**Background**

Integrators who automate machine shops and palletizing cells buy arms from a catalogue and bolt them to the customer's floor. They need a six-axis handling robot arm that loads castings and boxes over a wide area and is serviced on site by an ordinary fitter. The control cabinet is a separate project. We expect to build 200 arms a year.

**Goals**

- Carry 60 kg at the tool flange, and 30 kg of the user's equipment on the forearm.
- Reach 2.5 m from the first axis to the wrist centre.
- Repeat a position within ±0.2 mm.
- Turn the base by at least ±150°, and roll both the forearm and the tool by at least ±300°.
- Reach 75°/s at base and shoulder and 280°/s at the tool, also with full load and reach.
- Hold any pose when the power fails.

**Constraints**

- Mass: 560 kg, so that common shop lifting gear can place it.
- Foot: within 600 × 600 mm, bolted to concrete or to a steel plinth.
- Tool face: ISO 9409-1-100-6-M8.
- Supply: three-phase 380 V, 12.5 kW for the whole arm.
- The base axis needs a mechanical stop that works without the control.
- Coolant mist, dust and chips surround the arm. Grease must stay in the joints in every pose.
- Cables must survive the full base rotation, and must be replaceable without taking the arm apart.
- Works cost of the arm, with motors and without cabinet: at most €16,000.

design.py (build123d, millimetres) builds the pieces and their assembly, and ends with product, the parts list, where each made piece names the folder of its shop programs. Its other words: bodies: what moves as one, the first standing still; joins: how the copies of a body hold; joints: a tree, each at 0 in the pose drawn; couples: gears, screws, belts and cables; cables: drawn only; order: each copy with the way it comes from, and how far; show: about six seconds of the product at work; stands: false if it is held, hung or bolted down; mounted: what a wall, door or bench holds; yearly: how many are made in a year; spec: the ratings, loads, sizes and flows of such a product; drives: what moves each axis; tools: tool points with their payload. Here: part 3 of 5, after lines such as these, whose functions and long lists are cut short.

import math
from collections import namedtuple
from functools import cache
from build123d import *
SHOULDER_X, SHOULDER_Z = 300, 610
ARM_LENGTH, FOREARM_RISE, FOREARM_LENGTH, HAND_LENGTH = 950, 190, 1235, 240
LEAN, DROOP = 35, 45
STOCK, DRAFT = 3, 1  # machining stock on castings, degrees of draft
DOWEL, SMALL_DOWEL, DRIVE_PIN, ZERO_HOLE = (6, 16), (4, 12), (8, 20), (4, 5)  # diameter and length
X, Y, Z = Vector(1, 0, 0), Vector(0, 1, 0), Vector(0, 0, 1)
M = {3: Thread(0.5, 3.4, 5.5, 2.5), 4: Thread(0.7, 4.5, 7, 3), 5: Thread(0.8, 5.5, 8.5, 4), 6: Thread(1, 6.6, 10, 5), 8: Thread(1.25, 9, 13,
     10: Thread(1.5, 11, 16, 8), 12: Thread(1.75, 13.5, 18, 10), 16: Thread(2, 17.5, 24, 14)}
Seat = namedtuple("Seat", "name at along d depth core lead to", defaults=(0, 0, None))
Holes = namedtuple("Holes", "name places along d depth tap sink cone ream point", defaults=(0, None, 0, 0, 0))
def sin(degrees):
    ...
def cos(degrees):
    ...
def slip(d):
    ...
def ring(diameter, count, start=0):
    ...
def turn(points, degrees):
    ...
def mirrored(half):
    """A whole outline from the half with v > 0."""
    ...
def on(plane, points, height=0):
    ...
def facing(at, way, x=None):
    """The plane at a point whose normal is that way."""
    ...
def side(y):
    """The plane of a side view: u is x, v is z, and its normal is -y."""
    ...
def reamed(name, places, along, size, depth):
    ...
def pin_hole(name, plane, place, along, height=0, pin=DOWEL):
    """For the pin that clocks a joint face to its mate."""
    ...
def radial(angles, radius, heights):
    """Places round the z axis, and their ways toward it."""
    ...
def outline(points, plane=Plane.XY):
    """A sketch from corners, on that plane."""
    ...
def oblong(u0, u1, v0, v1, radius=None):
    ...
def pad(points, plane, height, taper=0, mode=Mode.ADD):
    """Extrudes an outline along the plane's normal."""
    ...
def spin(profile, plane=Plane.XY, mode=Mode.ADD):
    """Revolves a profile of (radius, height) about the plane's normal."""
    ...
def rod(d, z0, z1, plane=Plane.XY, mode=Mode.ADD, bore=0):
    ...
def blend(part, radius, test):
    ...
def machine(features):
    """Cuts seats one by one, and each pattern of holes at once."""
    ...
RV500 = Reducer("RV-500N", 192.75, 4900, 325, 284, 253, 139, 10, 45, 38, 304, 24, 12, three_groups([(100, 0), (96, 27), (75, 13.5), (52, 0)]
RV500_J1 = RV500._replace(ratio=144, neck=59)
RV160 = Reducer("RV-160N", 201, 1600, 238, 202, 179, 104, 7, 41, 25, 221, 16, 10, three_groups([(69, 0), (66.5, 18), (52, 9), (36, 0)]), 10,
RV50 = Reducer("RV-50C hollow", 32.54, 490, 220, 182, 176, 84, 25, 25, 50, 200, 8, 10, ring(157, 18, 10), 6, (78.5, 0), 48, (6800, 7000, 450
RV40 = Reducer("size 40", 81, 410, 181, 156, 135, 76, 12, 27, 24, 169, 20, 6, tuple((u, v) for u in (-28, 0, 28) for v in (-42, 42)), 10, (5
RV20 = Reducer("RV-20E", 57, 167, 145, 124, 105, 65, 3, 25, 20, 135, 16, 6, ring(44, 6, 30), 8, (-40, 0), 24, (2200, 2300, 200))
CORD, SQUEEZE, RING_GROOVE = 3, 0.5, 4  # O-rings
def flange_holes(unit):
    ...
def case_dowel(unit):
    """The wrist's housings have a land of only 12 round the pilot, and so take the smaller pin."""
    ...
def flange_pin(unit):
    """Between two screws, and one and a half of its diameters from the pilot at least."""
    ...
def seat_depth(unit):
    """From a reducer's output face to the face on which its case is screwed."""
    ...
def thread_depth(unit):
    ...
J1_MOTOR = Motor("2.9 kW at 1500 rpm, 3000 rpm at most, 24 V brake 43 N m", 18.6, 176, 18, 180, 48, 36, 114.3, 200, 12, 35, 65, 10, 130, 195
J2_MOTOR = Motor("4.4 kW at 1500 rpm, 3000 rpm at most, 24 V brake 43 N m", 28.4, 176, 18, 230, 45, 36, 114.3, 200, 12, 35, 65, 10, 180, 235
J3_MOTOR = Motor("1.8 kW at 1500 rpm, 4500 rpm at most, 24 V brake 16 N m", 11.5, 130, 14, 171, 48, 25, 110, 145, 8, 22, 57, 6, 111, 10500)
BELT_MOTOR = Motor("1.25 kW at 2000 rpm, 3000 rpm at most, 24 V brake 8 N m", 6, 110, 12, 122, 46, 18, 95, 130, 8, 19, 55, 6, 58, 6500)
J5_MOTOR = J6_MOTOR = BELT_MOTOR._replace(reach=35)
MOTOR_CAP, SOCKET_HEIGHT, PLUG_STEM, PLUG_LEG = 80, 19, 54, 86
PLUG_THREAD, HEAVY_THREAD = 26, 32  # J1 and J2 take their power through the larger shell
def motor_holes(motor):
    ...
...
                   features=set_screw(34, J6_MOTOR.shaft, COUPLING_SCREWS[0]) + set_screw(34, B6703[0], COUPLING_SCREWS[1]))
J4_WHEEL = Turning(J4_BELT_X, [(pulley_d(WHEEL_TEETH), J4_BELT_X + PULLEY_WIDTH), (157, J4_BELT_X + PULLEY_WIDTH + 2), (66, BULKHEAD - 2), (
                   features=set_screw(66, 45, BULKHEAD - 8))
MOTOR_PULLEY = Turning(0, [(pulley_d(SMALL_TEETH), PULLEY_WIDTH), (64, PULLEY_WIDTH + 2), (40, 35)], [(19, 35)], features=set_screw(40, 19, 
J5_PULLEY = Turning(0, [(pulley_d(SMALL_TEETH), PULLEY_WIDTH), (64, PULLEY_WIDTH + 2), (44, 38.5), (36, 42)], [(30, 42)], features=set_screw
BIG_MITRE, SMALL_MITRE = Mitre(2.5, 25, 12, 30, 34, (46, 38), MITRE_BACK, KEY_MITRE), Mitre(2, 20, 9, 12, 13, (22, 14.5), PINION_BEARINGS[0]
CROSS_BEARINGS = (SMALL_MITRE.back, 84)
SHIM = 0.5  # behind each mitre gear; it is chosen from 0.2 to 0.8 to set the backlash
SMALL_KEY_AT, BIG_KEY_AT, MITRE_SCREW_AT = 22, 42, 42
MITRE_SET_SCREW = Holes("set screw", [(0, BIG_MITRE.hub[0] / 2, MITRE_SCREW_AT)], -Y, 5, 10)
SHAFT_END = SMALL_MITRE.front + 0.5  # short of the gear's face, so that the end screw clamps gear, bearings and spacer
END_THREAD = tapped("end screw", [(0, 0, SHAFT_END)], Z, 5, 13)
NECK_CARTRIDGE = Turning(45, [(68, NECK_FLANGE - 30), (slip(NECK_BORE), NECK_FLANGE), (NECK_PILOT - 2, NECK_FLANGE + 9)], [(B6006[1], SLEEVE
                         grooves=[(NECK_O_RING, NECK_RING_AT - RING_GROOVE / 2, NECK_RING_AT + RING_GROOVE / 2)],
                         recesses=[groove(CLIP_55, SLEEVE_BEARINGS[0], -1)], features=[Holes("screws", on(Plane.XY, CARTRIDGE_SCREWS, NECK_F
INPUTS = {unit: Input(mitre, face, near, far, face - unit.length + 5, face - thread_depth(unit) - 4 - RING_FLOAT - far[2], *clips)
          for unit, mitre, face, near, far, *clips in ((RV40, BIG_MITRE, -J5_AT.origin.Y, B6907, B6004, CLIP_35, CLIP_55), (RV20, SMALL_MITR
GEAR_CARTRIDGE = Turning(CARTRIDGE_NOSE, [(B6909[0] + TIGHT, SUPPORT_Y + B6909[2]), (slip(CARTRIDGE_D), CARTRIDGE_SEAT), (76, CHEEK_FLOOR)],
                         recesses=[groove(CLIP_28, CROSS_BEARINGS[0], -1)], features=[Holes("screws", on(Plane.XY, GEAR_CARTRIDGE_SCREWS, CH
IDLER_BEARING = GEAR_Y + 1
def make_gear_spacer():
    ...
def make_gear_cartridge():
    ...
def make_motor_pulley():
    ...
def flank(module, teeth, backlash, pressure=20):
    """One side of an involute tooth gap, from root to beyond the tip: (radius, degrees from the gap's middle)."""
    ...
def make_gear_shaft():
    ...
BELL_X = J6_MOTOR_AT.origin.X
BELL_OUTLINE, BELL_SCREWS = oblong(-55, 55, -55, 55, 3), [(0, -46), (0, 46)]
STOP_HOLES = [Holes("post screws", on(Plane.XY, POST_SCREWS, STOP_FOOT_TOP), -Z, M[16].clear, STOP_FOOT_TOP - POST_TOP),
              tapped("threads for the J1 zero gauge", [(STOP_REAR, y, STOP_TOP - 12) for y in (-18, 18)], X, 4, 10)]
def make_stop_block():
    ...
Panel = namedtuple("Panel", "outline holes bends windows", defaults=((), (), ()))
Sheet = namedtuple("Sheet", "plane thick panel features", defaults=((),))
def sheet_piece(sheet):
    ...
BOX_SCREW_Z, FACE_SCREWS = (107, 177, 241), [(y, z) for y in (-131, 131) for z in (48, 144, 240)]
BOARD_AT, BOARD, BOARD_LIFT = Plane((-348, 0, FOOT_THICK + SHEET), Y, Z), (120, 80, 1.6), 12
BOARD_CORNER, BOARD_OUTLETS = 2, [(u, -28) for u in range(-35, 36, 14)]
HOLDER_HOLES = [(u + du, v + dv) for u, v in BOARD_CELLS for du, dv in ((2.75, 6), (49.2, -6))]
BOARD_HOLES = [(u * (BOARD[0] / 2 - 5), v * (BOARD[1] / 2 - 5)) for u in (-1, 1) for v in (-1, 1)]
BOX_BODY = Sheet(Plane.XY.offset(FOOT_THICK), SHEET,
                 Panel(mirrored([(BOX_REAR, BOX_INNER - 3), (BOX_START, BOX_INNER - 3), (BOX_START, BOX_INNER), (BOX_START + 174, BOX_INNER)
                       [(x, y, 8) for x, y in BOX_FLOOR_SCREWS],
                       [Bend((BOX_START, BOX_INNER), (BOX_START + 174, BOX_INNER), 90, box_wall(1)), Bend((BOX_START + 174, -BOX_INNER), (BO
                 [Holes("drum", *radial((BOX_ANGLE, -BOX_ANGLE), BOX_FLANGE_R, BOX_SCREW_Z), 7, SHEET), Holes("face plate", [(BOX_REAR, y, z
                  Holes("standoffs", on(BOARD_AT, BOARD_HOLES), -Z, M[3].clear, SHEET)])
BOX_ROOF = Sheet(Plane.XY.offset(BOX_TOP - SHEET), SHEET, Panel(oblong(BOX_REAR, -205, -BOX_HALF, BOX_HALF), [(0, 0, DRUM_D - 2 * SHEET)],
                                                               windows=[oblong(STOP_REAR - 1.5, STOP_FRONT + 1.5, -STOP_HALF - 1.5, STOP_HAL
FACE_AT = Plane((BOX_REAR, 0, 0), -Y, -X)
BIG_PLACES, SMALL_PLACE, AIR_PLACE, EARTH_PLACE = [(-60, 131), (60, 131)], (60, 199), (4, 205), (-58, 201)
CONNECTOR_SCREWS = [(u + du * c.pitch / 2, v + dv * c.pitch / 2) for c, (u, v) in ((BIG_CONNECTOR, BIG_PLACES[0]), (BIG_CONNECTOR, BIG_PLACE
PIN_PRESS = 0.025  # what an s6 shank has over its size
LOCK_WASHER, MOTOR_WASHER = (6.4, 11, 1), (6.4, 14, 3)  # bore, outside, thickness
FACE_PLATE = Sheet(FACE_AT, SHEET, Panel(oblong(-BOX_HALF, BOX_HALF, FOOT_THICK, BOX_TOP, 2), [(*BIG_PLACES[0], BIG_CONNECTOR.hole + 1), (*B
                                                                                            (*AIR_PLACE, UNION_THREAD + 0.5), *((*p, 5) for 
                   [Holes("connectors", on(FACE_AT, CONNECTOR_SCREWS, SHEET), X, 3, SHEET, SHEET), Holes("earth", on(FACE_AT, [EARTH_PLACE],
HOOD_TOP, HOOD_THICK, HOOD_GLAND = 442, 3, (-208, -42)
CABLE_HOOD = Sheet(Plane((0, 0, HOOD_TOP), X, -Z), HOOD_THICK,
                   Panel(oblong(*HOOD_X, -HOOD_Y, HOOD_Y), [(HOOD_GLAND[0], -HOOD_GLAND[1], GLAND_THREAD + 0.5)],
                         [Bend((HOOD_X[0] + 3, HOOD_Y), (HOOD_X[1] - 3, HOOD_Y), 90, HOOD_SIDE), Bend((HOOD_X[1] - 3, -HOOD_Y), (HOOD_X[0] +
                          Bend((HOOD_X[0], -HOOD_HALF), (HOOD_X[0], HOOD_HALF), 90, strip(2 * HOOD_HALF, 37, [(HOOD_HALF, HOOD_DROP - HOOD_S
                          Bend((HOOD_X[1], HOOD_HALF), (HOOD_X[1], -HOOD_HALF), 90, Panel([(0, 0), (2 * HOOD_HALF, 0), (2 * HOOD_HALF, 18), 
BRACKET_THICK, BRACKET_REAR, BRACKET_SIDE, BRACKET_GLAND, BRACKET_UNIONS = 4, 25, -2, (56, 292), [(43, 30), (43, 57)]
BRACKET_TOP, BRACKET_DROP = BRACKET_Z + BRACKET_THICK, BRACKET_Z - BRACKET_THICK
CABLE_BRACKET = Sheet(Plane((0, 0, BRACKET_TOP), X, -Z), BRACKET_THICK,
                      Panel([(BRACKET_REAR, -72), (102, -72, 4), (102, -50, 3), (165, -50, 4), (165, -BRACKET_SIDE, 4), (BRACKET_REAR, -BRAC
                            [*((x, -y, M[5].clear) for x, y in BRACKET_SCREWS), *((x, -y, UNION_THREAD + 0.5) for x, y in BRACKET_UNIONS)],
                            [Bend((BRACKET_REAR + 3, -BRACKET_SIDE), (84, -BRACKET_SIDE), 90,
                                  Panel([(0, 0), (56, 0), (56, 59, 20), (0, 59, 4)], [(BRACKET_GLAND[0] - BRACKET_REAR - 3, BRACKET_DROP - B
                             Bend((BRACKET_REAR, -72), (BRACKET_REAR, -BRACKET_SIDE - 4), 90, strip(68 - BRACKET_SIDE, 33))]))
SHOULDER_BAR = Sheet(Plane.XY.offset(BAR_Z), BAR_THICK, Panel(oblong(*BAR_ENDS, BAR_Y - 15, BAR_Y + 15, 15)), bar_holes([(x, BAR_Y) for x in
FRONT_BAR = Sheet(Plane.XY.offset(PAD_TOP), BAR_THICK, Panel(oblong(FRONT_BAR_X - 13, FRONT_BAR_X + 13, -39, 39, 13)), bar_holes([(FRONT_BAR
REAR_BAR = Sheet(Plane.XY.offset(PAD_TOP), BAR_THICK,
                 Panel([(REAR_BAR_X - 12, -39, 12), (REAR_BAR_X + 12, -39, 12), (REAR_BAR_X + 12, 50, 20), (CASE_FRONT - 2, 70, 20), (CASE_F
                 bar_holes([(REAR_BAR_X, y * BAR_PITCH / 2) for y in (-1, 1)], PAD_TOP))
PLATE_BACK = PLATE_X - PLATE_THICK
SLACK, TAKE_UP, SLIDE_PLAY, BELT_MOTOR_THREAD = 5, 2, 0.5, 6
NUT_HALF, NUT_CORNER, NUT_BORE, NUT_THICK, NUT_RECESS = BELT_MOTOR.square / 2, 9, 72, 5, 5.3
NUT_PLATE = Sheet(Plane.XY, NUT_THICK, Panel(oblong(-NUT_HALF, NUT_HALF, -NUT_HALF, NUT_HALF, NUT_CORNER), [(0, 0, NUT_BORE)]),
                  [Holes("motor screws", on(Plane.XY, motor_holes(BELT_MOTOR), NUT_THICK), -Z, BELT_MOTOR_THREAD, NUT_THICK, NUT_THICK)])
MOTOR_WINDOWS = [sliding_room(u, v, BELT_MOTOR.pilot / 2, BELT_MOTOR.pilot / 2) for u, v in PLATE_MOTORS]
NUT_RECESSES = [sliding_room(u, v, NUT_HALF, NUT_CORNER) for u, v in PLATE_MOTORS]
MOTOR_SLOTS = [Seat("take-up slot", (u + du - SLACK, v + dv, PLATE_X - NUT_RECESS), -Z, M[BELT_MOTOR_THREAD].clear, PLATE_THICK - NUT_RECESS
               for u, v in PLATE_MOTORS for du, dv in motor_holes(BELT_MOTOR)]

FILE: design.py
PLATE_BORES = [Seat("bell pilot", (0, 0, PLATE_BACK), Z, BELL_PILOT, PLATE_THICK, BELL_PILOT - 3, 0.5),
               Holes("J6 motor screws", on(Plane.XY, motor_holes(J6_MOTOR), PLATE_BACK), Z, J6_MOTOR.thread, PLATE_THICK, PLATE_THICK),
               Holes("dowels", on(Plane.XY, PLATE_PINS, PLATE_BACK), Z, 6, PLATE_THICK, ream=PLATE_THICK)]
PLATE_HOLES = [Holes("screws", on(Plane.XY, PLATE_SCREWS, PLATE_BACK), Z, M[5].clear, PLATE_THICK), Holes("bell screws", on(Plane.XY, BELL_SCREWS, PLATE_X), -Z, M[5].clear, PLATE_THICK)]
BELT_COVER = Sheet(side(CASE[1]), BELT_COVER_THICK,
                   Panel(oblong(BELT_COVER_X - BELT_COVER_WIDTH / 2, BELT_COVER_X + BELT_COVER_WIDTH / 2, BELT_COVER_ROWS[0] - BELT_COVER_WIDTH / 2, BELT_COVER_ROWS[-1] + BELT_COVER_WIDTH / 2, BELT_COVER_WIDTH / 2),
                         [(*p, M[4].clear) for p in BELT_COVER_SCREWS]))
GEAR_COVER_HOLES = [Holes("screws", on(side(CHEEK_OUT + SHEET), GEAR_COVER_SCREWS), -Y, M[4].clear, SHEET)]
COVER_THICK = 2
COVER_OUTLINE = mirrored([(330, 0, 32), (200, 62, 4), (200, 118, 6), (800, 100, 6), (800, 62, 4), (645, 0, 32)])  # along, across
COVER_HOLES = [Holes("screws", [back(*p, COVER_THICK)[0] for p in COVER_SCREWS], [-back(*p)[1] for p in COVER_SCREWS], 6, COVER_THICK)]
DRUM_WINDOW, BAND_HALF = 36.5, 36.2  # degrees to each side of the rear: where the drum begins, and where the band over the box ends
DRUM_HOLES = [Holes("base", *radial(DRUM_SCREWS, DRUM_D / 2, [DRUM_SCREW_Z]), 6, DRUM_THICK + 1), Holes("box", *radial((BOX_ANGLE, -BOX_ANGLE), DRUM_D / 2, BOX_SCREW_Z), 6, DRUM_THICK + 1)]


def make_box_body():
    return sheet_piece(BOX_BODY)


def make_box_roof():
    return sheet_piece(BOX_ROOF)


def make_face_plate():
    return sheet_piece(FACE_PLATE)


def make_cable_hood():
    return sheet_piece(CABLE_HOOD)


def make_cable_bracket():
    return sheet_piece(CABLE_BRACKET)


def make_belt_cover():
    return sheet_piece(BELT_COVER)


def make_shoulder_bar():
    return sheet_piece(SHOULDER_BAR)


def make_front_bar():
    return sheet_piece(FRONT_BAR)


def make_rear_bar():
    return sheet_piece(REAR_BAR)


def motor_plate_outline():
    return (outline(oblong(*CASE, 7)) + outline(oblong(-PLATE_R, PLATE_R, -PLATE_R, PLATE_R, PLATE_R))).face()


def make_motor_plate():
    with BuildPart() as plate:
        extrude(Pos(0, 0, PLATE_BACK) * motor_plate_outline(), PLATE_THICK, dir=Z)
        for window, recess_ in zip(MOTOR_WINDOWS, NUT_RECESSES):
            pad(window, Plane.XY.offset(PLATE_X), -PLATE_THICK, mode=Mode.SUBTRACT)
            pad(recess_, Plane.XY.offset(PLATE_X), -NUT_RECESS, mode=Mode.SUBTRACT)
        machine(MOTOR_SLOTS + PLATE_BORES + PLATE_HOLES)
    return plate.part


def make_take_up_nut_plate():
    return sheet_piece(NUT_PLATE)


def make_gear_cover():
    with BuildPart() as cover:
        extrude(cheek_outline(CHEEK_OUT), SHEET, dir=Y)
        machine(GEAR_COVER_HOLES)
    return cover.part


def make_arm_cover():
    with BuildPart() as cover:
        pad([(across, along, *r) for along, across, *r in COVER_OUTLINE], side(-280), 90)
        rod(2 * (BACK_R + COVER_THICK), -200, 200, Plane((0, BACK_Y + BACK_R, BACK_Z), Y, X), Mode.INTERSECT, 2 * BACK_R)
        machine(COVER_HOLES)
    return cover.part


def rear_sector(half):
    return [(0, 0), *turn([(-DRUM_D, 0)], half), *turn([(-DRUM_D, 0)], -half)]


def make_drum():
    """Thin enough to be sprung open and drawn off forward, which bares the cable loops."""
    with BuildPart() as drum:
        rod(DRUM_D, FOOT_THICK, DRUM_TOP, bore=DRUM_BORE)
        pad(rear_sector(DRUM_WINDOW), Plane.XY, DRUM_TOP, mode=Mode.SUBTRACT)
        machine(DRUM_HOLES)
    return drum.part


def make_drum_band():
    with BuildPart() as band:
        rod(DRUM_D, BOX_TOP, DRUM_TOP, bore=DRUM_D - 2 * SHEET)
        pad(rear_sector(BAND_HALF), Plane.XY, DRUM_TOP, mode=Mode.INTERSECT)
    return band.part


def make_battery_board():
    with BuildPart() as board:
        with BuildSketch():
            RectangleRounded(*BOARD[:2], BOARD_CORNER)
            with Locations(*BOARD_HOLES):
                Circle(1.6, mode=Mode.SUBTRACT)
            with Locations(*HOLDER_HOLES):
                Circle(1.3, mode=Mode.SUBTRACT)
        extrude(amount=BOARD[2])
    return board.part


# ---- Bought pieces
def hexagon(across, z0, z1, mode=Mode.ADD):
    pad(ring(across / cos(30), 6), Plane.XY.offset(z0), z1 - z0, mode=mode)


@cache
def screw(standard, size, length):
    r, thread = size / 2, M[size]
    head = {"ISO4762": [(r, 0), (thread.head / 2, 0), (thread.head / 2, 0.9 * size), (thread.head / 2 - 0.1 * size, size), (0, size)],
            "ISO7380": [(r, 0), (0.95 * size, 0), (0.95 * size, 0.08 * size), (0.75 * size, 0.34 * size), (0.39 * size, 0.55 * size), (0, 0.55 * size)],
            "ISO10642": [(r, -0.62 * size), (1.12 * size, 0), (0, 0)], "ISO4026": [(r, 0), (0, 0)]}[standard]
    with BuildPart() as part:
        spin([(0, -length), (r - 0.5, -length), (r, 0.5 - length), *head])
        hexagon(thread.key * (1 if standard == "ISO4762" else 0.65), head[-1][1] - 0.4 * size, head[-1][1], Mode.SUBTRACT)
    return part.part


@cache
def ring_piece(bore, outside, length, edge=0):
    """A washer, spacer, sleeve or dowel, from z = 0."""
    r = outside / 2
    with BuildPart() as part:
        spin([(bore / 2, 0), *([(r - edge, 0), (r, edge), (r, length - edge), (r - edge, length)] if edge else [(r, 0), (r, length)]), (bore / 2, length)])
    return part.part


@cache
def diamond_pin(size):
    """A pressed-in shank, and a relieved head that bears only toward +y and -y."""
    d, length = size
    shank, head, step = (d + PIN_PRESS) / 2, slip(d) / 2, length / 2 - EDGE
    with BuildPart() as pin:
        spin([(0, 0), (shank - EDGE, 0), (shank, EDGE), (shank, step), (head, step), (head, length - EDGE), (head - EDGE, length), (0, length)])
        for hand in (-1, 1):
            pad([(hand * u * d, v * d) for u, v in ((0.1, -0.6), (0.6, -0.6), (0.6, 0.6), (0.1, 0.6), (0.4, 0))], Plane.XY.offset(step), length - step, mode=Mode.SUBTRACT)
    return pin.part

@cache
def bearing_ring(sizes, inner):
    (bore, outside, width), c = sizes, EDGE
    r, big, split = bore / 2, outside / 2, bore / 2 + 0.16 * (outside - bore)
    race = big - 0.16 * (outside - bore)
    with BuildPart() as part:
        spin([(r + c, 0), (split, 0), (split, width), (r + c, width), (r, width - c), (r, c)] if inner else
             [(split + 0.1, 0.3), (race, 0.3), (race, 0), (big - c, 0), (big, c), (big, width - c), (big - c, width), (race, width), (race, width - 0.3), (split + 0.1, width - 0.3)])
    return part.part


@cache
def lip_seal(bore, outside, width):
    r, big = bore / 2, outside / 2
    with BuildPart() as part:
        spin([(r + 1.5, 0), (big - EDGE, 0), (big, EDGE), (big, width - EDGE), (big - EDGE, width), (big - 2, width), (big - 2, 2), (r + 3, 2), (r + 3, width - 1), (r + 1, width - 1), (r - 0.25, width - 2.5)])
    return part.part


@cache
def o_ring(bore):
    with BuildPart() as part:
        Torus((bore + CORD) / 2, CORD / 2)
    return part.part


@cache
def circlip(clip):
    with BuildPart() as part:
        rod(max(clip.groove, clip.edge), 0, clip.thick, bore=min(clip.groove, clip.edge))
        pad(oblong(-clip.groove, 0, -0.08 * clip.groove, 0.08 * clip.groove), Plane.XY, clip.thick, mode=Mode.SUBTRACT)
    return part.part


@cache
def parallel_key(key):
    with BuildPart() as part:
        pad(oblong(-key.length / 2, key.length / 2, -key.width / 2, key.width / 2, key.width / 2), Plane((key.floor, 0, 0), Z, X), key.height)
    return part.part


def pilot_ring(unit):
    """Bore and place of the O-ring on a reducer's pilot."""
    return round(unit.pilot - 2 * (CORD - SQUEEZE)), -seat_depth(unit) - 4.8


def face_ring(unit):
    return unit.bore + 6


@cache
def reducer_case(unit):
    r, front, (bore, z) = unit.output / 2 + 0.5, -0.42 * unit.length - 0.5, pilot_ring(unit)
    nose = [(r, -unit.lip), (slip(unit.pilot) / 2, -unit.lip), (slip(unit.pilot) / 2, -unit.neck)] if unit.neck > unit.lip else [(r, -unit.neck)]
    with BuildPart() as case:
        spin([*nose, (unit.outside / 2 - 1, -unit.neck), (unit.outside / 2, -unit.neck - 1), (unit.outside / 2, -seat_depth(unit)), (slip(unit.pilot) / 2, -seat_depth(unit)),
              (slip(unit.pilot) / 2, 1 - unit.length), (unit.pilot / 2 - 1, -unit.length), (r - 6, -unit.length), (r - 6, -0.8 * unit.length + 0.5), (r - 14, -0.8 * unit.length + 0.5), (r - 14, front), (r, front)])
        rod(unit.pilot + 2, z - RING_GROOVE / 2, z + RING_GROOVE / 2, mode=Mode.SUBTRACT, bore=bore)
        machine([Holes("screws", on(Plane.XY, flange_holes(unit), -unit.neck), -Z, M[unit.thread].clear, unit.flange, sink=(17, 6) if unit is RV50 else None),
                 pin_hole("pin", Plane.XY, flange_pin(unit), Z, -seat_depth(unit), case_dowel(unit))])
    return case.part


# Grease that goes in behind the J4 and J6 reducers leaves through their outputs, beyond the gears
DRAINS = {RV50: Holes("drain", *radial([J4_DRAIN_ANGLE], RV50.output / 2, [-RV50.lip / 2]), 8, (RV50.output - RV50.bore) / 2 + 1, 12),
          RV20: Holes("drain", [(0, 0, 0)], [-Z], 8, thread_depth(RV20) + 4, 12)}


@cache
def reducer_output(unit):
    r, front = slip(unit.output) / 2, -0.42 * unit.length
    with BuildPart() as carrier:
        spin([(unit.bore / 2, 0), (r - EDGE, 0), (r, -EDGE), (r, front), (r - 14, front), (r - 14, -0.8 * unit.length), (r - 6, -0.8 * unit.length), (r - 6, -unit.length), (unit.bore / 2, -unit.length)])
        if unit is RV50:
            spin([(unit.bore / 2, 0), (slip(EXTENSION_BORE) / 2, 0), (slip(EXTENSION_BORE) / 2, 3.5), (EXTENSION_BORE / 2 - EDGE, 4), (unit.bore / 2, 4)])
            rod(68, -unit.length, CENTRE_GEAR_END + 8 - EXTENSION_X, mode=Mode.SUBTRACT)
        elif unit in INPUTS:
            shaft = INPUTS[unit]
            seat = shaft.near_at - shaft.face
            rod(unit.bore, -thread_depth(unit) - 4, 0)
            for room in ((shaft.near[1], -unit.length, seat + shaft.near[2]), (shaft.near[1] - 5, seat, seat + shaft.near[2] + 2), groove(shaft.bore_clip, seat, -1)):
                rod(*room, mode=Mode.SUBTRACT)
        else:
            rod(face_ring(unit) + 2 * RING_GROOVE, SQUEEZE - CORD, 0, mode=Mode.SUBTRACT, bore=face_ring(unit))
        d, length = DRIVE_PIN if unit is RV20 else DOWEL
        machine([Holes("screws", on(Plane.XY, unit.holes), -Z, unit.tap, thread_depth(unit)), reamed("pin", on(Plane.XY, [unit.pin]), -Z, d, length / 2 + 1), *[DRAINS.get(unit)] * (unit in DRAINS)])
    return carrier.part


@cache
def input_gear(motor, seal, length, key):
    """The reducer's own input gear, bored for the motor's shaft; in the motor's frame."""
    r, size, shank = seal[0] / 2, end_screw(motor), motor.reach + 18
    with BuildPart() as gear:
        spin([(motor.shaft / 2, 8), (r, 8), (r, shank - 3), (r - 3, shank), (0.7 * r, shank), (0.7 * r, length - 25), (r - 3, length - 25), (r - 3, length), (size, length), (size, motor.reach + 12),
              (M[size].clear / 2, motor.reach + 12), (M[size].clear / 2, motor.reach), (motor.shaft / 2, motor.reach)])
        keyway(key, 8, motor.reach)
    return gear.part


def centre_gear():
    start = TUBE_BEARING + B6009[2]
    with BuildPart() as gear:
        turned(Turning(start, [(52, start + 8), (60, 652), (66, CENTRE_GEAR_END)], [(45, CENTRE_GEAR_END)]))
        keyway(KEY_45, start, CENTRE_GEAR_END)
    return gear.part


def input_shaft(unit):
    """A wrist reducer's input gear, with the seats of its two bearings and of a mitre gear."""
    mitre, _, near, far, near_at, far_at, clip, _ = INPUTS[unit]
    small = mitre is SMALL_MITRE
    steps = [(mitre.bore + TIGHT, mitre.back), (near[0] + TIGHT, near_at + near[2]), (unit.bore - 3, far_at - 2), (far[0] + 3, far_at), (far[0] + TIGHT, far_at + far[2])]
    with BuildPart() as shaft:
        turned(Turning(SHAFT_END if small else mitre.front, steps, grooves=[groove(clip, near_at, -1)], features=[keyseat(mitre.key, SMALL_KEY_AT if small else BIG_KEY_AT), *[END_THREAD] * small]))
    return shaft.part


@cache
def mitre_gear(gear):
    """Straight teeth on a pitch cone of 45 degrees, whose apex is the origin; a tooth lies at +x."""
    r, m, q = gear.module * gear.teeth / 2, gear.module, sin(45)
    inner = 1 - gear.face * q / r
    tip, root = (r + m * q, r - m * q), (r - 1.6 * m * q, r + 1.6 * m * q)
    toe = [(p[0] * inner, p[1] * inner) for p in (root, tip)]
    mouth = [(gear.bore / 2, gear.front), (toe[0][0], gear.front)] if gear is BIG_MITRE else [(gear.bore / 2, gear.front), (toe[0][0] - 3, gear.front)]
    axis = Vector(q, 0, q)
    rays = [Vector(radius * q * cos(a / q), radius * q * sin(a / q), 2 * r - radius * q) for radius, a in flank(m, gear.teeth / q, 0.1 * m)]
    rays += [Vector(p.X, -p.Y, p.Z) for p in reversed(rays)]
    gap = Solid.make_loft([Wire.make_polygon([p * (k * r / q / p.dot(axis)) for p in rays]) for k in (inner - 0.1, 1.1)], ruled=True)
    with BuildPart() as part:
        spin([*mouth, *toe, tip, root, (gear.hub[0] / 2, root[1]), (gear.hub[0] / 2, gear.back - 3), (gear.hub[1] / 2, gear.back - 3), (gear.hub[1] / 2, gear.back - SHIM),
              (gear.bore / 2 + EDGE, gear.back - SHIM), (gear.bore / 2, gear.back - SHIM - EDGE)])
        with PolarLocations(0, gear.teeth, 180 / gear.teeth):
            add(gap, mode=Mode.SUBTRACT)
        keyway(gear.key, 0, gear.back)
        if gear is BIG_MITRE:
            machine([MITRE_SET_SCREW])
    return part.part


def notched(square, notch):
    h = square / 2
    return [p for a in range(0, 360, 90) for p in turn([(h, h - notch), (h - notch, h - notch), (h - notch, h)], a)]


def rotor_d(motor):
    return round(0.56 * motor.square)


@cache
def motor_stator(motor):
    h, edge = motor.square / 2, motor.square / 2 - motor.notch
    count = int(edge / 4.2)
    fins = [p for k in range(1, count) for v in [-edge + 2 * edge * k / count] for p in ((h, v - 2), (h - 4, v - 2), (h - 4, v + 2), (h, v + 2))]
    with BuildPart() as stator:
        pad([p for a in range(0, 360, 90) for p in turn([*fins, (h, edge), (edge, edge), (edge, h)], a)], Plane.XY.offset(-motor.flange), motor.flange + 6 - motor.length)
        pad(oblong(h - 5, h, -20, 20), Plane.XY.offset(-motor.socket - 20), 40)
        rod(rotor_d(motor) + 2, -motor.length, 0, mode=Mode.SUBTRACT)
    return stator.part


@cache
def motor_flange(motor):
    h = motor.square / 2
    with BuildPart() as flange:
        pad(oblong(-h, h, -h, h, 0.12 * motor.square + 2 * (motor is J3_MOTOR)), Plane.XY, -motor.flange)
        spin([(0, 0), (slip(motor.pilot) / 2, 0), (slip(motor.pilot) / 2, 3.5), (motor.pilot / 2 - EDGE, 4), (0, 4)])
        rod(motor.shaft + 0.2, -motor.flange, 4, mode=Mode.SUBTRACT)
        machine([Holes("screws", on(Plane.XY, motor_holes(motor)), -Z, M[motor.thread].clear, motor.flange)])
    return flange.part


@cache
def motor_end(motor):
    """The end shield with the brake and the encoder's cap."""
    h = MOTOR_CAP / 2
    with BuildPart() as end:
        pad(notched(motor.square, motor.notch), Plane.XY.offset(-motor.length), 6)
        pad(oblong(-h, h, -h, h, 8), Plane.XY.offset(-motor.length), -motor.cap)
        blend(end, 3, lambda e: e.center().Z < 0.1 - motor.length - motor.cap)
        rod(motor.shaft + 0.2, -motor.length - 20, 0, mode=Mode.SUBTRACT)
    return end.part


def end_screw(motor):
    return 8 if motor.shaft > 30 else 6


def motor_key(motor):
    return {35: KEY_35, 22: KEY_22, 19: KEY_19}[motor.shaft]


def motor_key_at(motor):
    return motor.reach - 3 - motor_key(motor).length / 2


@cache
def motor_rotor(motor):
    with BuildPart() as rotor:
        turned(Turning(-motor.length - 19, [(slip(motor.shaft), 6.2 - motor.length), (rotor_d(motor), -motor.flange - 0.2), (slip(motor.shaft), motor.reach)],
                       features=[keyseat(motor_key(motor), motor_key_at(motor)), *[Holes("end screw", [(0, 0, motor.reach)], -Z, end_screw(motor), 22)] * (motor.shaft > 19)]))
    return rotor.part


def motor_sockets(at, motor):
    """Where the power and the encoder socket stand."""
    return [Plane(at.from_local_coords(p), -at.z_dir, at.x_dir) for p in ((motor.square / 2, 0, -motor.socket), (MOTOR_CAP / 2, 0, -motor.length - motor.cap / 2 + 1))]


@cache
def motor_socket(thread=PLUG_THREAD):
    with BuildPart() as socket:
        pad(oblong(-19, 19, -19, 19, 4), Plane.XY, SOCKET_HEIGHT)
        rod(thread, SOCKET_HEIGHT, SOCKET_HEIGHT + 12)
    return socket.part


@cache
def elbow_plug(thread=PLUG_THREAD):
    """A round plug with a right-angle shell, clamp and boot; it leaves along +x."""
    top, bend, r = SOCKET_HEIGHT + PLUG_STEM, 18, thread / 2
    leg = Plane((0, 0, top), Z, X)
    with BuildPart() as plug:
        spin([(r, SOCKET_HEIGHT), (r + 4, SOCKET_HEIGHT), (r + 4, SOCKET_HEIGHT + 18), (14, SOCKET_HEIGHT + 20), (16, SOCKET_HEIGHT + 24), (16, top - bend - 3), (15, top - bend), (0, top - bend), (0, SOCKET_HEIGHT + 13), (r, SOCKET_HEIGHT + 13)])
        revolve(Face(Wire.make_circle(15, Plane.XY.offset(top - bend))), Axis((bend, 0, top - bend), Y), 90)
        spin([(0, bend), (15, bend), (16.5, bend + 3), (16.5, 36), (13, 38), (13, 50), (9, 51), (7.5, PLUG_LEG), (0, PLUG_LEG)], leg)
        pad(oblong(-7, 7, -19, 19, 3), leg.offset(41), 8)
    return plug.part


@cache
def panel_socket(c):
    with BuildPart() as socket:
        pad(oblong(-c.square / 2, c.square / 2, -c.square / 2, c.square / 2, 4), Plane.XY, 4)
        rod(c.hole, -16, 18)
        machine([Holes("screws", on(Plane.XY, oblong(-c.pitch / 2, c.pitch / 2, -c.pitch / 2, c.pitch / 2)), Z, 3.8, 4)])
    return socket.part


@cache
def panel_plug(c):
    r, k = c.barrel / 2, c.length / 128
    with BuildPart() as plug:
        spin([(c.hole / 2, 8), (r + 2, 8), (r + 2, 8 + 18 * k), (r, 10 + 18 * k), (r, 36 * k + 4), (0.58 * r, 78 * k), (0.58 * r, 96 * k), (c.cable / 2, 96 * k), (c.cable / 2, c.length),
              (c.cable / 2 - 2, c.length), (c.cable / 2 - 2, c.length - 12), (0, c.length - 12), (0, 18), (c.hole / 2, 18)])
        pad(oblong(-0.3 * r, 0.3 * r, -0.85 * r, 0.85 * r, 2), Plane.XY.offset(84 * k), 10 * k)
    return plug.part


@cache
def bulkhead(thread, body, height, bore):
    """A conduit gland or an air union: its body stands on the panel, and its thread goes through."""
    with BuildPart() as part:
        spin([(bore / 2, -12), (thread / 2, -12), (thread / 2, 0), (body / 2, 0), (body / 2, height - 2), (body / 2 - 1.5, height), (body / 2 - 2.5, height), (body / 2 - 2.5, 14), (bore / 2, 12)])
        hexagon(body + 1, 0, 6)
        rod(bore, 0, 6, mode=Mode.SUBTRACT)
    return part.part


@cache
def nut(thread, across, height=5):
    with BuildPart() as part:
        hexagon(across, 0, height)
        rod(thread, 0, height, mode=Mode.SUBTRACT)
    return part.part


def grommet(hole, wall):
    """In a wall that lies under z = 0."""
    r = hole / 2
    with BuildPart() as part:
        spin([(r - 2.5, 2), (r + 2.5, 2), (r + 2.5, 0), (r, 0), (r, -wall), (r + 2.5, -wall), (r + 2.5, -wall - 2), (r - 2.5, -wall - 2)])
    return part.part


@cache
def clamp_half():
    """Half of a closed clamp; the rubber plug in the conduit's end, which grips the leads, is left out."""
    with BuildPart() as half:
        pad(oblong(-CLAMP_LENGTH / 2, CLAMP_LENGTH / 2, -CLAMP_WIDTH / 2, CLAMP_WIDTH / 2, CLAMP_WIDTH / 2), Plane.XY, CLAMP_HALF)
        rod(CONDUIT_D, -CLAMP_WIDTH, CLAMP_WIDTH, facing((0, 0, CLAMP_HALF), Y), Mode.SUBTRACT)
        machine([Holes("screws", on(Plane.XY, CLAMP_SCREWS), Z, M[5].clear, CLAMP_HALF)])
    return half.part


CLIP_HEIGHT = 27


def conduit_clip():
    with BuildPart() as clip:
        pad(oblong(-12, 12, -10, 10), Plane.XY, 10)
        rod(CONDUIT_D + 8, -10, 10, facing((0, 0, CLIP_HEIGHT), Y))
        rod(CONDUIT_D + 1, -10, 10, facing((0, 0, CLIP_HEIGHT), Y), Mode.SUBTRACT)
        pad(oblong(-13, 13, -10, 10), Plane.XY.offset(CLIP_HEIGHT), 30, mode=Mode.SUBTRACT)
        machine([Holes("screw", [(0, 0, 12)], -Z, M[6].clear, 12, sink=(12, 9))])
    return clip.part


def belt(motor_at, teeth):
    """From z = 0, the driven pulley at the origin; a toothed belt, drawn as its back and cords."""
    u, v = motor_at.origin.Y, motor_at.origin.Z - FOREARM_RISE
    span, towards = math.hypot(u, v), math.degrees(math.atan2(v, u))
    with BuildPart() as loop:
        for extra, mode in ((2.4, Mode.ADD), (0, Mode.SUBTRACT)):
            big, small = pulley_d(teeth) / 2 + extra, pulley_d(SMALL_TEETH) / 2 + extra
            a = math.degrees(math.acos((big - small) / span))
            p = turn([(big * cos(a), big * sin(a)), (-big, 0), (big * cos(a), -big * sin(a)), (span + small * cos(a), -small * sin(a)), (span + small, 0), (span + small * cos(a), small * sin(a))], towards)
            edges = [Edge.make_three_point_arc(*p[:3]), Edge.make_line(*p[2:4]), Edge.make_three_point_arc(*p[3:]), Edge.make_line(p[5], p[0])]
            extrude(Face(Wire(edges)), BELT_WIDTH, dir=Z, mode=mode)
    return loop.part


# ---- Where the links and shafts stand
FLOOR = Location()
ARM = Pos(SHOULDER_X, 0, SHOULDER_Z) * Rot(0, -LEAN, 0)
ELBOW = Pos((ARM * Pos(0, 0, ARM_LENGTH)).position)
WRIST = ELBOW * Pos(FOREARM_LENGTH, 0, FOREARM_RISE)
HAND = WRIST * Rot(0, DROOP, 0)
HALF_TURN, FLIP = Rot(0, 0, 180), Rot(180, 0, 0)
TUBES, NECK_AXIS, J5_AXIS, J6_AXIS = ELBOW * FORE.location, WRIST * ALONG_NECK.location, WRIST * ALONG_J5.location, HAND * ALONG_J6.location
IDLER_AXIS, TRANSFER_AXIS = (HAND * Pos(x, 0, 0) * ALONG_J5.location for x in (IDLER_X, TRANSFER_X))
MIDDLE, SLEEVE = TUBES * HALF_TURN, NECK_AXIS * HALF_TURN
CARTRIDGES = [HAND * ALONG_J5.location * HALF_TURN, TRANSFER_AXIS]

# Each gear is turned so that a tooth stands in its mate's gap.
SMALL_GAP = 180 / SMALL_MITRE.teeth
CROSS_TURN = 180 + SMALL_GAP
IDLER_TURN = 180 + 180 / IDLER_TEETH - (CROSS_TURN - DROOP) * GEAR_TEETH / IDLER_TEETH
TRANSFER_TURN = 180 + 180 / GEAR_TEETH - IDLER_TURN * IDLER_TEETH / GEAR_TEETH
CROSS, TRANSFER = J5_AXIS * Rot(0, 0, CROSS_TURN), TRANSFER_AXIS * Rot(0, 0, TRANSFER_TURN)
J5_INPUT = WRIST * Plane((0, 0, 0), -X, -Y).location * Rot(0, 0, 180 / BIG_MITRE.teeth)
J6_INPUT = J6_AXIS * Pos(0, 0, TRANSFER_X) * Rot(0, 0, SMALL_GAP - TRANSFER_TURN)

J1, J2, J3, J4, J5, J6 = J1_AT.location, J2_AT.location, ELBOW * J3_AT.location, ELBOW * J4_AT.location, WRIST * J5_AT.location, HAND * J6_AT.location
J2_OUT, J3_OUT, J5_OUT = ARM * ARM_J2.location, ARM * ARM_J3.location, HAND * J5_AT.location
M1, M2 = J1_MOTOR_AT.location, J2_MOTOR_AT.location
M3, M4, M5, M6 = (ELBOW * at.location for at in (J3_MOTOR_AT, J4_MOTOR_AT, J5_MOTOR_AT, J6_MOTOR_AT))
J6_ROTOR = TUBES * Pos(0, 0, BELL_X)
J4_PULLEY = M4 * Pos(0, 0, J4_BELT_X + PULLEY_WIDTH - PLATE_BACK) * FLIP
J5_MOTOR_PULLEY = M5 * Pos(0, 0, J5_BELT_X - PLATE_BACK) * FLIP
J5_TUBE_PULLEY = MIDDLE * Pos(0, 0, J5_BELT_X) * FLIP
BELT_EDGE = (PULLEY_WIDTH - BELT_WIDTH) / 2
FACE = FACE_AT.offset(SHEET).location
HOOD_GLAND_AT = Pos(*HOOD_GLAND, HOOD_TOP)
BRACKET_GLAND_AT = ELBOW * facing((BRACKET_GLAND[0], BRACKET_SIDE - 2 * BRACKET_THICK, BRACKET_GLAND[1]), -Y).location
UNIONS = [FACE * Pos(*AIR_PLACE), *(ELBOW * Pos(*p, BRACKET_TOP) for p in BRACKET_UNIONS)]
CLIPS = [ARM * facing((0, y, z), -Y).location for z, y in CLIP_SEATS]
CLAMPS = [seat.location for seat in FOOT_CLAMPS + TOP_CLAMPS]


def up(place, z):
    return place * Pos(0, 0, z)


def behind(place, thick):
    """The place of a nut on the back of a panel."""
    return up(place, -thick) * FLIP


def spots(place, points, z=0):
    return [place * Pos(u, v, z) for u, v in points]


PLATE_DOWELS = [place * FLIP for place in spots(TUBES, PLATE_PINS, PLATE_X + DOWEL[1] / 2)]
HAND_DOWELS = spots(HAND * side(BLOCK_Y).location, BLOCK_PINS, -DOWEL[1] / 2)


def mouths(frame, holes, out=0):
    """The place of a screw's head in each of these holes: z points out of the hole."""
    ways = holes.along if isinstance(holes.along, list) else [holes.along] * len(holes.places)
    return [up(frame * facing(at, -way).location, out) for at, way in zip(holes.places, ways)]


def named(features, name):
    return next(feature for feature in features if feature.name == name)


WELD_NUT_PLACES = {size: [behind(place, SHEET) for place in mouths(FLOOR, holes)] for size, holes in zip((5, 4), BOX_BODY.features)}
WELD_NUT_PLACES[6] = spots(FLOOR, BOX_FLOOR_SCREWS, FOOT_THICK + SHEET)

# Motors: type, place, link, and the angle by which the plugs' legs are turned
MOTORS = {"J1": (J1_MOTOR, M1, "column", 135), "J2": (J2_MOTOR, M2, "column", 105), "J3": (J3_MOTOR, M3, "elbow", -90),
          "J4": (BELT_MOTOR, M4, "elbow", -45), "J5": (J5_MOTOR, M5, "elbow", -35), "J6": (J6_MOTOR, M6, "elbow", -50)}
SOCKETS = {axis: [at * socket.location for socket in motor_sockets(Plane.XY, motor)] for axis, (motor, at, _, _) in MOTORS.items()}
PLUGS = {axis: [socket * Rot(0, 0, MOTORS[axis][3]) for socket in sockets] for axis, sockets in SOCKETS.items()}
HEAVY = ("J1", "J2")
POWER_PLUGS = dict(zip(MOTORS, ("Heavy power plug-1", "Heavy power plug-2", "Power plug-1", "Power plug-2", "Power plug-3", "Power plug-4")))

# Reducers: type, place and link of the case, place and link of the output
REDUCERS = {"J1": (RV500_J1, J1, "column", J1, "base"), "J2": (RV500, J2, "column", J2_OUT, "arm"), "J3": (RV160, J3, "elbow", J3_OUT, "arm"),
            "J4": (RV50, J4, "elbow", J4, "forearm"), "J5": (RV40, J5, "forearm", J5_OUT, "hand"), "J6": (RV20, J6, "hand", J6, "flange")}


def clock_pin(face, place, piece, size=DOWEL):
    """A diamond pin that stands out of that piece along the z of a joint face, and bears along its circle."""
    return face * Pos(*place, -size[1] / 2) * Rot(0, 0, math.degrees(math.atan2(place[1], place[0]))), piece, size


# Diamond pins: place, the piece that each is pressed into, and size. With its pilot, each lets a joint go together in one way only.
DIAMOND_PINS = {"plate": (PLATE_DOWELS[1] * Rot(0, 0, 5), "Elbow housing-1", DOWEL), "hand": (HAND_DOWELS[1] * Rot(0, 0, 90), "Swing housing-1", DOWEL),
                "collar": clock_pin(up(TUBES, COLLAR_REAR), COLLAR_PIN, "Elbow housing-1"), "wrist": clock_pin(up(TUBES, EXTENSION_X + EXTENSION), NECK_PIN, "Extension-1"),
                **{f"{axis} case": clock_pin(up(at, -seat_depth(unit)), flange_pin(unit), f"{piece}-1", case_dowel(unit))
                   for (axis, (unit, at, *_)), piece in zip(REDUCERS.items(), ("Column", "Column", "Elbow housing", "Collar", "Wrist body", "Swing housing"))},
                **{f"{axis} output": clock_pin(at * FLIP, (unit.pin[0], -unit.pin[1]), f"{piece}-1")
                   for (axis, (unit, _, _, at, _)), piece in zip(REDUCERS.items(), ("Base", "Lower arm", "Lower arm", "Extension", "Side plate"))}}
DIAMOND_KINDS = {DOWEL: "Diamond pin", SMALL_DOWEL: "Small diamond pin"}
WRIST_INPUTS = {"J5": (J5_INPUT, INPUTS[RV40]), "J6": (J6_INPUT, INPUTS[RV20])}
NEAR, FAR = ({axis: up(at, getattr(shaft, which)) for axis, (at, shaft) in WRIST_INPUTS.items()} for which in ("near_at", "far_at"))

# Ball bearings: place, and the pieces in and round each
BEARINGS = {"6009": [(up(TUBES, BULKHEAD), "Outer tube-1", "Elbow housing-1"), (up(TUBES, TUBE_BEARING), "Outer tube-1", "Collar-1")],
            "6006": [(up(TUBES, MIDDLE_BEARING), "Middle tube-1", "J6 bell-1"), *((up(NECK_AXIS, z), "Pinion sleeve-1", "Neck cartridge-1") for z in SLEEVE_BEARINGS)],
            "6032": [(up(TUBES, STEADY_BEARING), "Middle tube-1", "Steady ring-1")],
            "6801": [(up(NECK_AXIS, z), "Pinion shaft-1", "Pinion sleeve-1") for z in PINION_BEARINGS],
            "6001": [*((up(at, z), f"Gear shaft-{k}", f"Gear cartridge-{k}") for k, at in enumerate(CARTRIDGES, 1) for z in CROSS_BEARINGS), (up(IDLER_AXIS, IDLER_BEARING), "Idler stud-1", "Idler-1")],
            "6909": [(up(J5_AXIS, SUPPORT_Y), "Gear cartridge-1", "Wrist body-1")],
            "6703": [(up(TUBES, SHAFT_BEARING), "Inner shaft-1", "Middle tube-1")],
            **{name: [(places[axis], f"{axis} reducer input-1", f"{axis} reducer output-1")]
               for name, places, axis in (("6907", NEAR, "J5"), ("6004", FAR, "J5"), ("6903", NEAR, "J6"), ("6901", FAR, "J6"))}}

# Keys: key, shaft's place and the key's middle on it, shaft
KEYS = {"Key 10x8x50": [(KEY_35, M1, motor_key_at(J1_MOTOR), "J1 motor rotor-1"), (KEY_35, M2, motor_key_at(J2_MOTOR), "J2 motor rotor-1")],
        "Key 6x6x40": [(KEY_22, M3, motor_key_at(J3_MOTOR), "J3 motor rotor-1")],
        "Key 6x6x20": [(KEY_19, M4, motor_key_at(BELT_MOTOR), "J4 motor rotor-1"), (KEY_19, M5, motor_key_at(J5_MOTOR), "J5 motor rotor-1"),
                       (KEY_19, J6_ROTOR, motor_key_at(J6_MOTOR), "J6 motor rotor-1"), (KEY_19, TUBES, SHAFT_KEY, "Inner shaft-1")],
        "Key 8x5x25": [(KEY_45, TUBES, z, "Outer tube-1") for z in TUBE_KEYS],
        "Key 5x5x25": [(KEY_30, MIDDLE, MIDDLE_KEY, "Middle tube-1")],
        "Key 5x5x14": [(KEY_MITRE, SLEEVE, BIG_KEY_AT, "Pinion sleeve-1"), (KEY_MITRE, J5_INPUT, BIG_KEY_AT, "J5 reducer input-1")],
        "Key 4x4x14": [(KEY_12, NECK_AXIS, SMALL_KEY_AT, "Pinion shaft-1"), (KEY_12, CROSS, SMALL_KEY_AT, "Gear shaft-1"), (KEY_12, TRANSFER, SMALL_KEY_AT, "Gear shaft-2"),
                       (KEY_12, J6_INPUT, SMALL_KEY_AT, "J6 reducer input-1")]}
SMALL_MITRES, BIG_MITRES = [NECK_AXIS, CROSS, TRANSFER, J6_INPUT], [SLEEVE, J5_INPUT]
PINION_SPACERS = [up(NECK_AXIS, end - CROSS_BEARINGS[1]) for end in ((PINION_BEARINGS[0] + B6801[2] + PINION_BEARINGS[1]) / 2, PINION_BEARINGS[1])]
WASHER = (5.3, 15, 1.2)

# Circlips: clip, place with z away from what it holds, and the piece that has its groove
CIRCLIPS = {"Circlip 45": [(CLIP_45, up(TUBES, WHEEL_HUB) * FLIP, "Outer tube-1"), (CLIP_45, up(TUBES, CENTRE_GEAR_END), "Outer tube-1")],
            "Circlip 30": [(CLIP_30, up(TUBES, MIDDLE_BEARING) * FLIP, "Middle tube-1")],
            "Circlip 12": [(CLIP_12, up(IDLER_AXIS, IDLER_BEARING + B6001[2]), "Idler stud-1")],
            "Circlip 35": [(CLIP_35, NEAR["J5"] * FLIP, "J5 reducer input-1")],
            "Circlip 17": [(CLIP_17, NEAR["J6"] * FLIP, "J6 reducer input-1")],
            "Snap ring 17": [(SNAP_17, up(TUBES, SHAFT_BEARING) * FLIP, "Inner shaft-1"), (SNAP_17, up(TUBES, SHAFT_BEARING + B6703[2]), "Inner shaft-1")],
            "Bore circlip 30": [(BORE_CLIP_30, NEAR["J6"] * FLIP, "J6 reducer output-1")],
            "Bore circlip 75": [(CLIP_75, up(TUBES, TUBE_BEARING + B6009[2]), "Collar-1")],
            "Bore circlip 55": [(CLIP_55, up(NECK_AXIS, SLEEVE_BEARINGS[0]) * FLIP, "Neck cartridge-1"), (CLIP_55, NEAR["J5"] * FLIP, "J5 reducer output-1"),
                                (CLIP_55, up(TUBES, MIDDLE_BEARING + B6006[2]), "J6 bell-1")],
            "Bore circlip 28": [*((CLIP_28, up(at, CROSS_BEARINGS[0]) * FLIP, f"Gear cartridge-{k}") for k, at in enumerate(CARTRIDGES, 1)), (CLIP_28, up(IDLER_AXIS, IDLER_BEARING + B6001[2]), "Idler-1")]}

# ---- Screws: standard, thread, length, link, the places of their heads, finish
TEAL, DARK, GREY, BLACK = "#14808f paint", "#3a3b43 paint", "#a4a8ad paint", "#18181b paint"
Screws = namedtuple("Screws", "standard size length link places finish", defaults=("blackened steel",))
CAP, BUTTON, SUNK, GRUB = "ISO4762", "ISO7380", "ISO10642", "ISO4026"


def case_screws(axis, length, sunk=0, finish=TEAL):
    unit, at, link, _, _ = REDUCERS[axis]
    return Screws(CAP, unit.thread, length, link, spots(at, flange_holes(unit), -unit.neck - sunk), finish)


def output_screws(axis, length, plate, finish=TEAL):
    unit, _, _, at, link = REDUCERS[axis]
    return Screws(CAP, unit.tap, length, link, spots(at, unit.holes, plate), finish)


def motor_feet(axis):
    motor, at, _, _ = MOTORS[axis]
    return [spot * FLIP for spot in spots(at, motor_holes(motor), -motor.flange)]


def motor_screws(axis, length, size=None, washer=0):
    motor, _, link, _ = MOTORS[axis]
    return Screws(CAP, size or motor.thread, length, link, [up(foot, washer) for foot in motor_feet(axis)], "zinc steel")


# The cross cartridge's screws, whose holes lead from the gear room to the outside, are set in anaerobic thread sealant.
SCREWS = {
    "Drum screw, thread lock": Screws(BUTTON, 5, 10, "base", mouths(FLOOR, DRUM_HOLES[0])),
    "Box screw, thread lock": Screws(BUTTON, 5, 10, "base", mouths(FLOOR, DRUM_HOLES[1])),
    "Box floor screw, thread lock": Screws(CAP, 6, 35, "base", mouths(FLOOR, named(BASE_UNDER, "box floor"), -7)),
    "Stop block screw, thread lock": Screws(CAP, 16, 55, "base", mouths(FLOOR, STOP_HOLES[0])),
    "Blanking screw, thread lock": Screws(BUTTON, 4, 8, "base", mouths(FLOOR, STOP_HOLES[1]), TEAL),
    "Foot clamp screw, thread lock": Screws(CAP, 5, 55, "base", [spot for at in CLAMPS[:2] for spot in spots(at, CLAMP_SCREWS, 2 * CLAMP_HALF)]),
    "J1 drain plug": Screws(GRUB, 12, 12, "base", mouths(FLOOR, named(BASE_JIG, "J1 drain"), -1)),
    "Base earth screw": Screws(CAP, 6, 10, "base", [up(POST_EARTH.location, LOCK_WASHER[2])], "zinc steel"),
    "Board screw, thread lock": Screws(CAP, 3, 6, "base", spots(BOARD_AT.location, BOARD_HOLES, BOARD_LIFT + BOARD[2]), "zinc steel"),
    "Standoff screw, thread lock": Screws(CAP, 3, 8, "base", [behind(spot, SHEET) for spot in spots(BOARD_AT.location, BOARD_HOLES)], "zinc steel"),
    "Face plate screw, thread lock": Screws(BUTTON, 4, 10, "base", spots(FACE, FACE_SCREWS), "zinc steel"),

    "Connector screw": Screws(CAP, 3, 8, "base", spots(FACE, CONNECTOR_SCREWS, 4), "zinc steel"),
    "Earth screw": Screws(CAP, 6, 12, "base", spots(FACE, [EARTH_PLACE], LOCK_WASHER[2]), "zinc steel"),
    "J1 output screw": output_screws("J1", 55, PEDESTAL_PLATE, "blackened steel"),
    "J1 case screw": case_screws("J1", 60, finish="blackened steel"),
    "J2 case screw": case_screws("J2", 60, finish="blackened steel"),
    "J1 motor screw": motor_screws("J1", 40),
    "J2 motor screw": motor_screws("J2", 40),
    "J1 gear screw, thread lock": Screws(CAP, 8, 30, "J1 rotor", [up(M1, J1_MOTOR.reach + 12)]),
    "J2 gear screw, thread lock": Screws(CAP, 8, 30, "J2 rotor", [up(M2, J2_MOTOR.reach + 12)]),
    "Column grease plug": Screws(GRUB, 10, 10, "column", [place for holes in COLUMN_GREASE for place in mouths(FLOOR, holes)]),
    "Hood screw, thread lock": Screws(BUTTON, 5, 12, "column", mouths(FLOOR, named(COLUMN_JIG, "hood"), HOOD_THICK), "zinc steel"),
    "Column clamp screw, thread lock": Screws(CAP, 5, 55, "column", [spot for at in CLAMPS[2:] for spot in spots(at, CLAMP_SCREWS, 2 * CLAMP_HALF)]),
    "Shoulder bar screw, thread lock": Screws(SUNK, 6, 16, "column", mouths(FLOOR, SHOULDER_BAR.features[0])),
    "J2 output screw": output_screws("J2", 65, J2_AT.origin.Y - J2_PLATE),
    "J3 output screw": output_screws("J3", 55, J3_OUTPUT - J3_PLATE),
    "Arm grease plug": Screws(GRUB, 10, 10, "arm", mouths(ARM, ARM_GREASE[0]), TEAL),
    "Clip screw, thread lock": Screws(CAP, 6, 12, "arm", [up(clip, 3) for clip in CLIPS]),
    "Arm cover screw, thread lock": Screws(BUTTON, 5, 10, "arm", mouths(ARM, COVER_HOLES[0]), TEAL),
    "J3 case screw": case_screws("J3", 45, finish="blackened steel"),
    "J3 motor screw": motor_screws("J3", 30),
    "J3 gear screw, thread lock": Screws(CAP, 6, 25, "J3 rotor", [up(M3, J3_MOTOR.reach + 12)]),
    "Elbow grease plug": Screws(GRUB, 10, 10, "elbow", mouths(ELBOW, ELBOW_GREASE[0], -STOCK) + mouths(TUBES, named(COLLAR.features, "grease holes"), -0.5)),
    "Collar screw": Screws(CAP, 6, 35, "elbow", [spot * FLIP for spot in spots(TUBES, COLLAR_SCREWS, CONE_FRONT[1])], TEAL),
    "J4 case screw": case_screws("J4", 60, 6),
    "Motor plate screw": Screws(CAP, 5, 20, "elbow", mouths(TUBES, PLATE_HOLES[0]), "zinc steel"),
    "Bell screw, thread lock": Screws(CAP, 5, 20, "elbow", mouths(TUBES, PLATE_HOLES[1]), "zinc steel"),
    "Belt cover screw, thread lock": Screws(BUTTON, 4, 8, "elbow", mouths(ELBOW, ELBOW_COVER[-1], BELT_COVER_THICK), TEAL),
    "J4 motor screw": motor_screws("J4", 25, BELT_MOTOR_THREAD, MOTOR_WASHER[2]),
    "J5 motor screw": motor_screws("J5", 25, BELT_MOTOR_THREAD, MOTOR_WASHER[2]),
    "J6 motor screw": motor_screws("J6", 100),
    "J4 pulley set screw, thread lock": Screws(GRUB, 5, 10, "J4 rotor", mouths(J4_PULLEY, MOTOR_PULLEY.features[0], -0.5)),
    "J5 pulley set screw, thread lock": Screws(GRUB, 5, 10, "J5 rotor", mouths(J5_MOTOR_PULLEY, MOTOR_PULLEY.features[0], -0.5)),
    "Wheel set screw, thread lock": Screws(GRUB, 5, 10, "J4 tube", mouths(TUBES, J4_WHEEL.features[0], -0.5)),
    "Tube pulley set screw, thread lock": Screws(GRUB, 5, 6, "J5 tube", mouths(J5_TUBE_PULLEY, J5_PULLEY.features[0], -1)),
    "Coupling set screw, thread lock": Screws(GRUB, 5, 6, "J6 rotor", mouths(TUBES, COUPLING.features[0], -1.5) + mouths(TUBES, COUPLING.features[1], -2.5)),
    "Bar screw, thread lock": Screws(SUNK, 6, 16, "elbow", mouths(ELBOW, FRONT_BAR.features[0]) + mouths(ELBOW, REAR_BAR.features[0])),
    "Bracket screw, thread lock": Screws(CAP, 5, 12, "elbow", spots(ELBOW, BRACKET_SCREWS, BRACKET_TOP)),
    "J4 output screw": output_screws("J4", 25, TUBE_FLANGE),
    "J4 drain plug": Screws(GRUB, 8, 8, "forearm", mouths(J4, DRAINS[RV50], -0.5)),
    "J6 drain plug": Screws(GRUB, 8, 8, "flange", mouths(J6, DRAINS[RV20], -0.5)),
    "Wrist screw": Screws(CAP, NECK_THREAD, 30, "forearm", [spot * FLIP for spot in spots(NECK_AXIS, NECK_SCREWS, NECK - TUBE_FLANGE)], TEAL),
    "Neck cartridge screw": Screws(CAP, 5, 20, "forearm", mouths(NECK_AXIS, NECK_CARTRIDGE.features[0])),
    "J5 case screw": case_screws("J5", 35),
    "Wrist grease plug": Screws(GRUB, 10, 8, "forearm", [place for holes in WRIST_JIG for place in mouths(WRIST, holes, -0.5)], TEAL),
    "Hand grease plug": Screws(GRUB, 10, 10, "hand", mouths(HAND, SWING_JIG[0]), TEAL),
    "Sleeve gear set screw, thread lock": Screws(GRUB, 5, 8, "J5 tube", mouths(SLEEVE, MITRE_SET_SCREW)),
    "J5 gear set screw, thread lock": Screws(GRUB, 5, 8, "J5 input", mouths(J5_INPUT, MITRE_SET_SCREW)),
    "Mitre gear screw, thread lock": Screws(CAP, 5, 12, None, [up(at, SMALL_MITRE.front - WASHER[2]) * FLIP for at in SMALL_MITRES]),
    "Gear cartridge screw": Screws(CAP, 5, 16, "hand", [place for at in CARTRIDGES for place in mouths(at, GEAR_CARTRIDGE.features[0])]),
    "Gear cover screw, thread lock": Screws(BUTTON, 4, 10, "hand", mouths(HAND, GEAR_COVER_HOLES[0]), TEAL),
    "J5 output screw": output_screws("J5", 35, J5_AT.origin.Y - SIDE_OUT - 11),
    "Side plate screw": Screws(CAP, BLOCK_THREAD, 30, "hand", mouths(HAND, named(SIDE_OUTER, "foot screws"), -BLOCK_SINK[1]), TEAL),
    "J6 case screw": case_screws("J6", 30),
    "J6 output screw, thread lock": output_screws("J6", 20, 6, "blackened steel"),
}


def screws(name):
    kind = SCREWS[name]
    return [place * screw(kind.standard, kind.size, kind.length) for place in kind.places]


def rings(name, sizes, inner):
    return [place * bearing_ring(sizes, inner) for place, _, _ in BEARINGS[name]]


def keys(name):
    return [up(shaft, middle) * parallel_key(key) for key, shaft, middle, _ in KEYS[name]]


def circlips(name):
    return [place * circlip(clip) for clip, place, _ in CIRCLIPS[name]]


def diamond_pins(size):
    return [place * diamond_pin(size) for place, _, its_size in DIAMOND_PINS.values() if its_size == size]


def pilot_seal(axis):
    unit, at = REDUCERS[axis][:2]
    return up(at, pilot_ring(unit)[1]) * o_ring(pilot_ring(unit)[0])


def face_seal(axis):
    unit, at = REDUCERS[axis][0], REDUCERS[axis][3]
    return up(at, (SQUEEZE - CORD) / 2) * o_ring(face_ring(unit))


if __name__ == "__main__":
    gear_shaft, gear_spacer, gear_cartridge, motor_pulley, clip = make_gear_shaft(), make_gear_spacer(), make_gear_cartridge(), make_motor_pulley(), conduit_clip()
    nut_plate = make_take_up_nut_plate()
    assembly = Compound(children=[
        FLOOR * make_base(),  # Base-1
        FLOOR * make_drum(),  # Drum-1
        FLOOR * make_drum_band(),  # Drum band-1
        FLOOR * make_box_body(),  # Box body-1
        FLOOR * make_box_roof(),  # Box roof-1
        FLOOR * make_face_plate(),  # Face plate-1
        FLOOR * make_stop_block(),  # Stop block-1
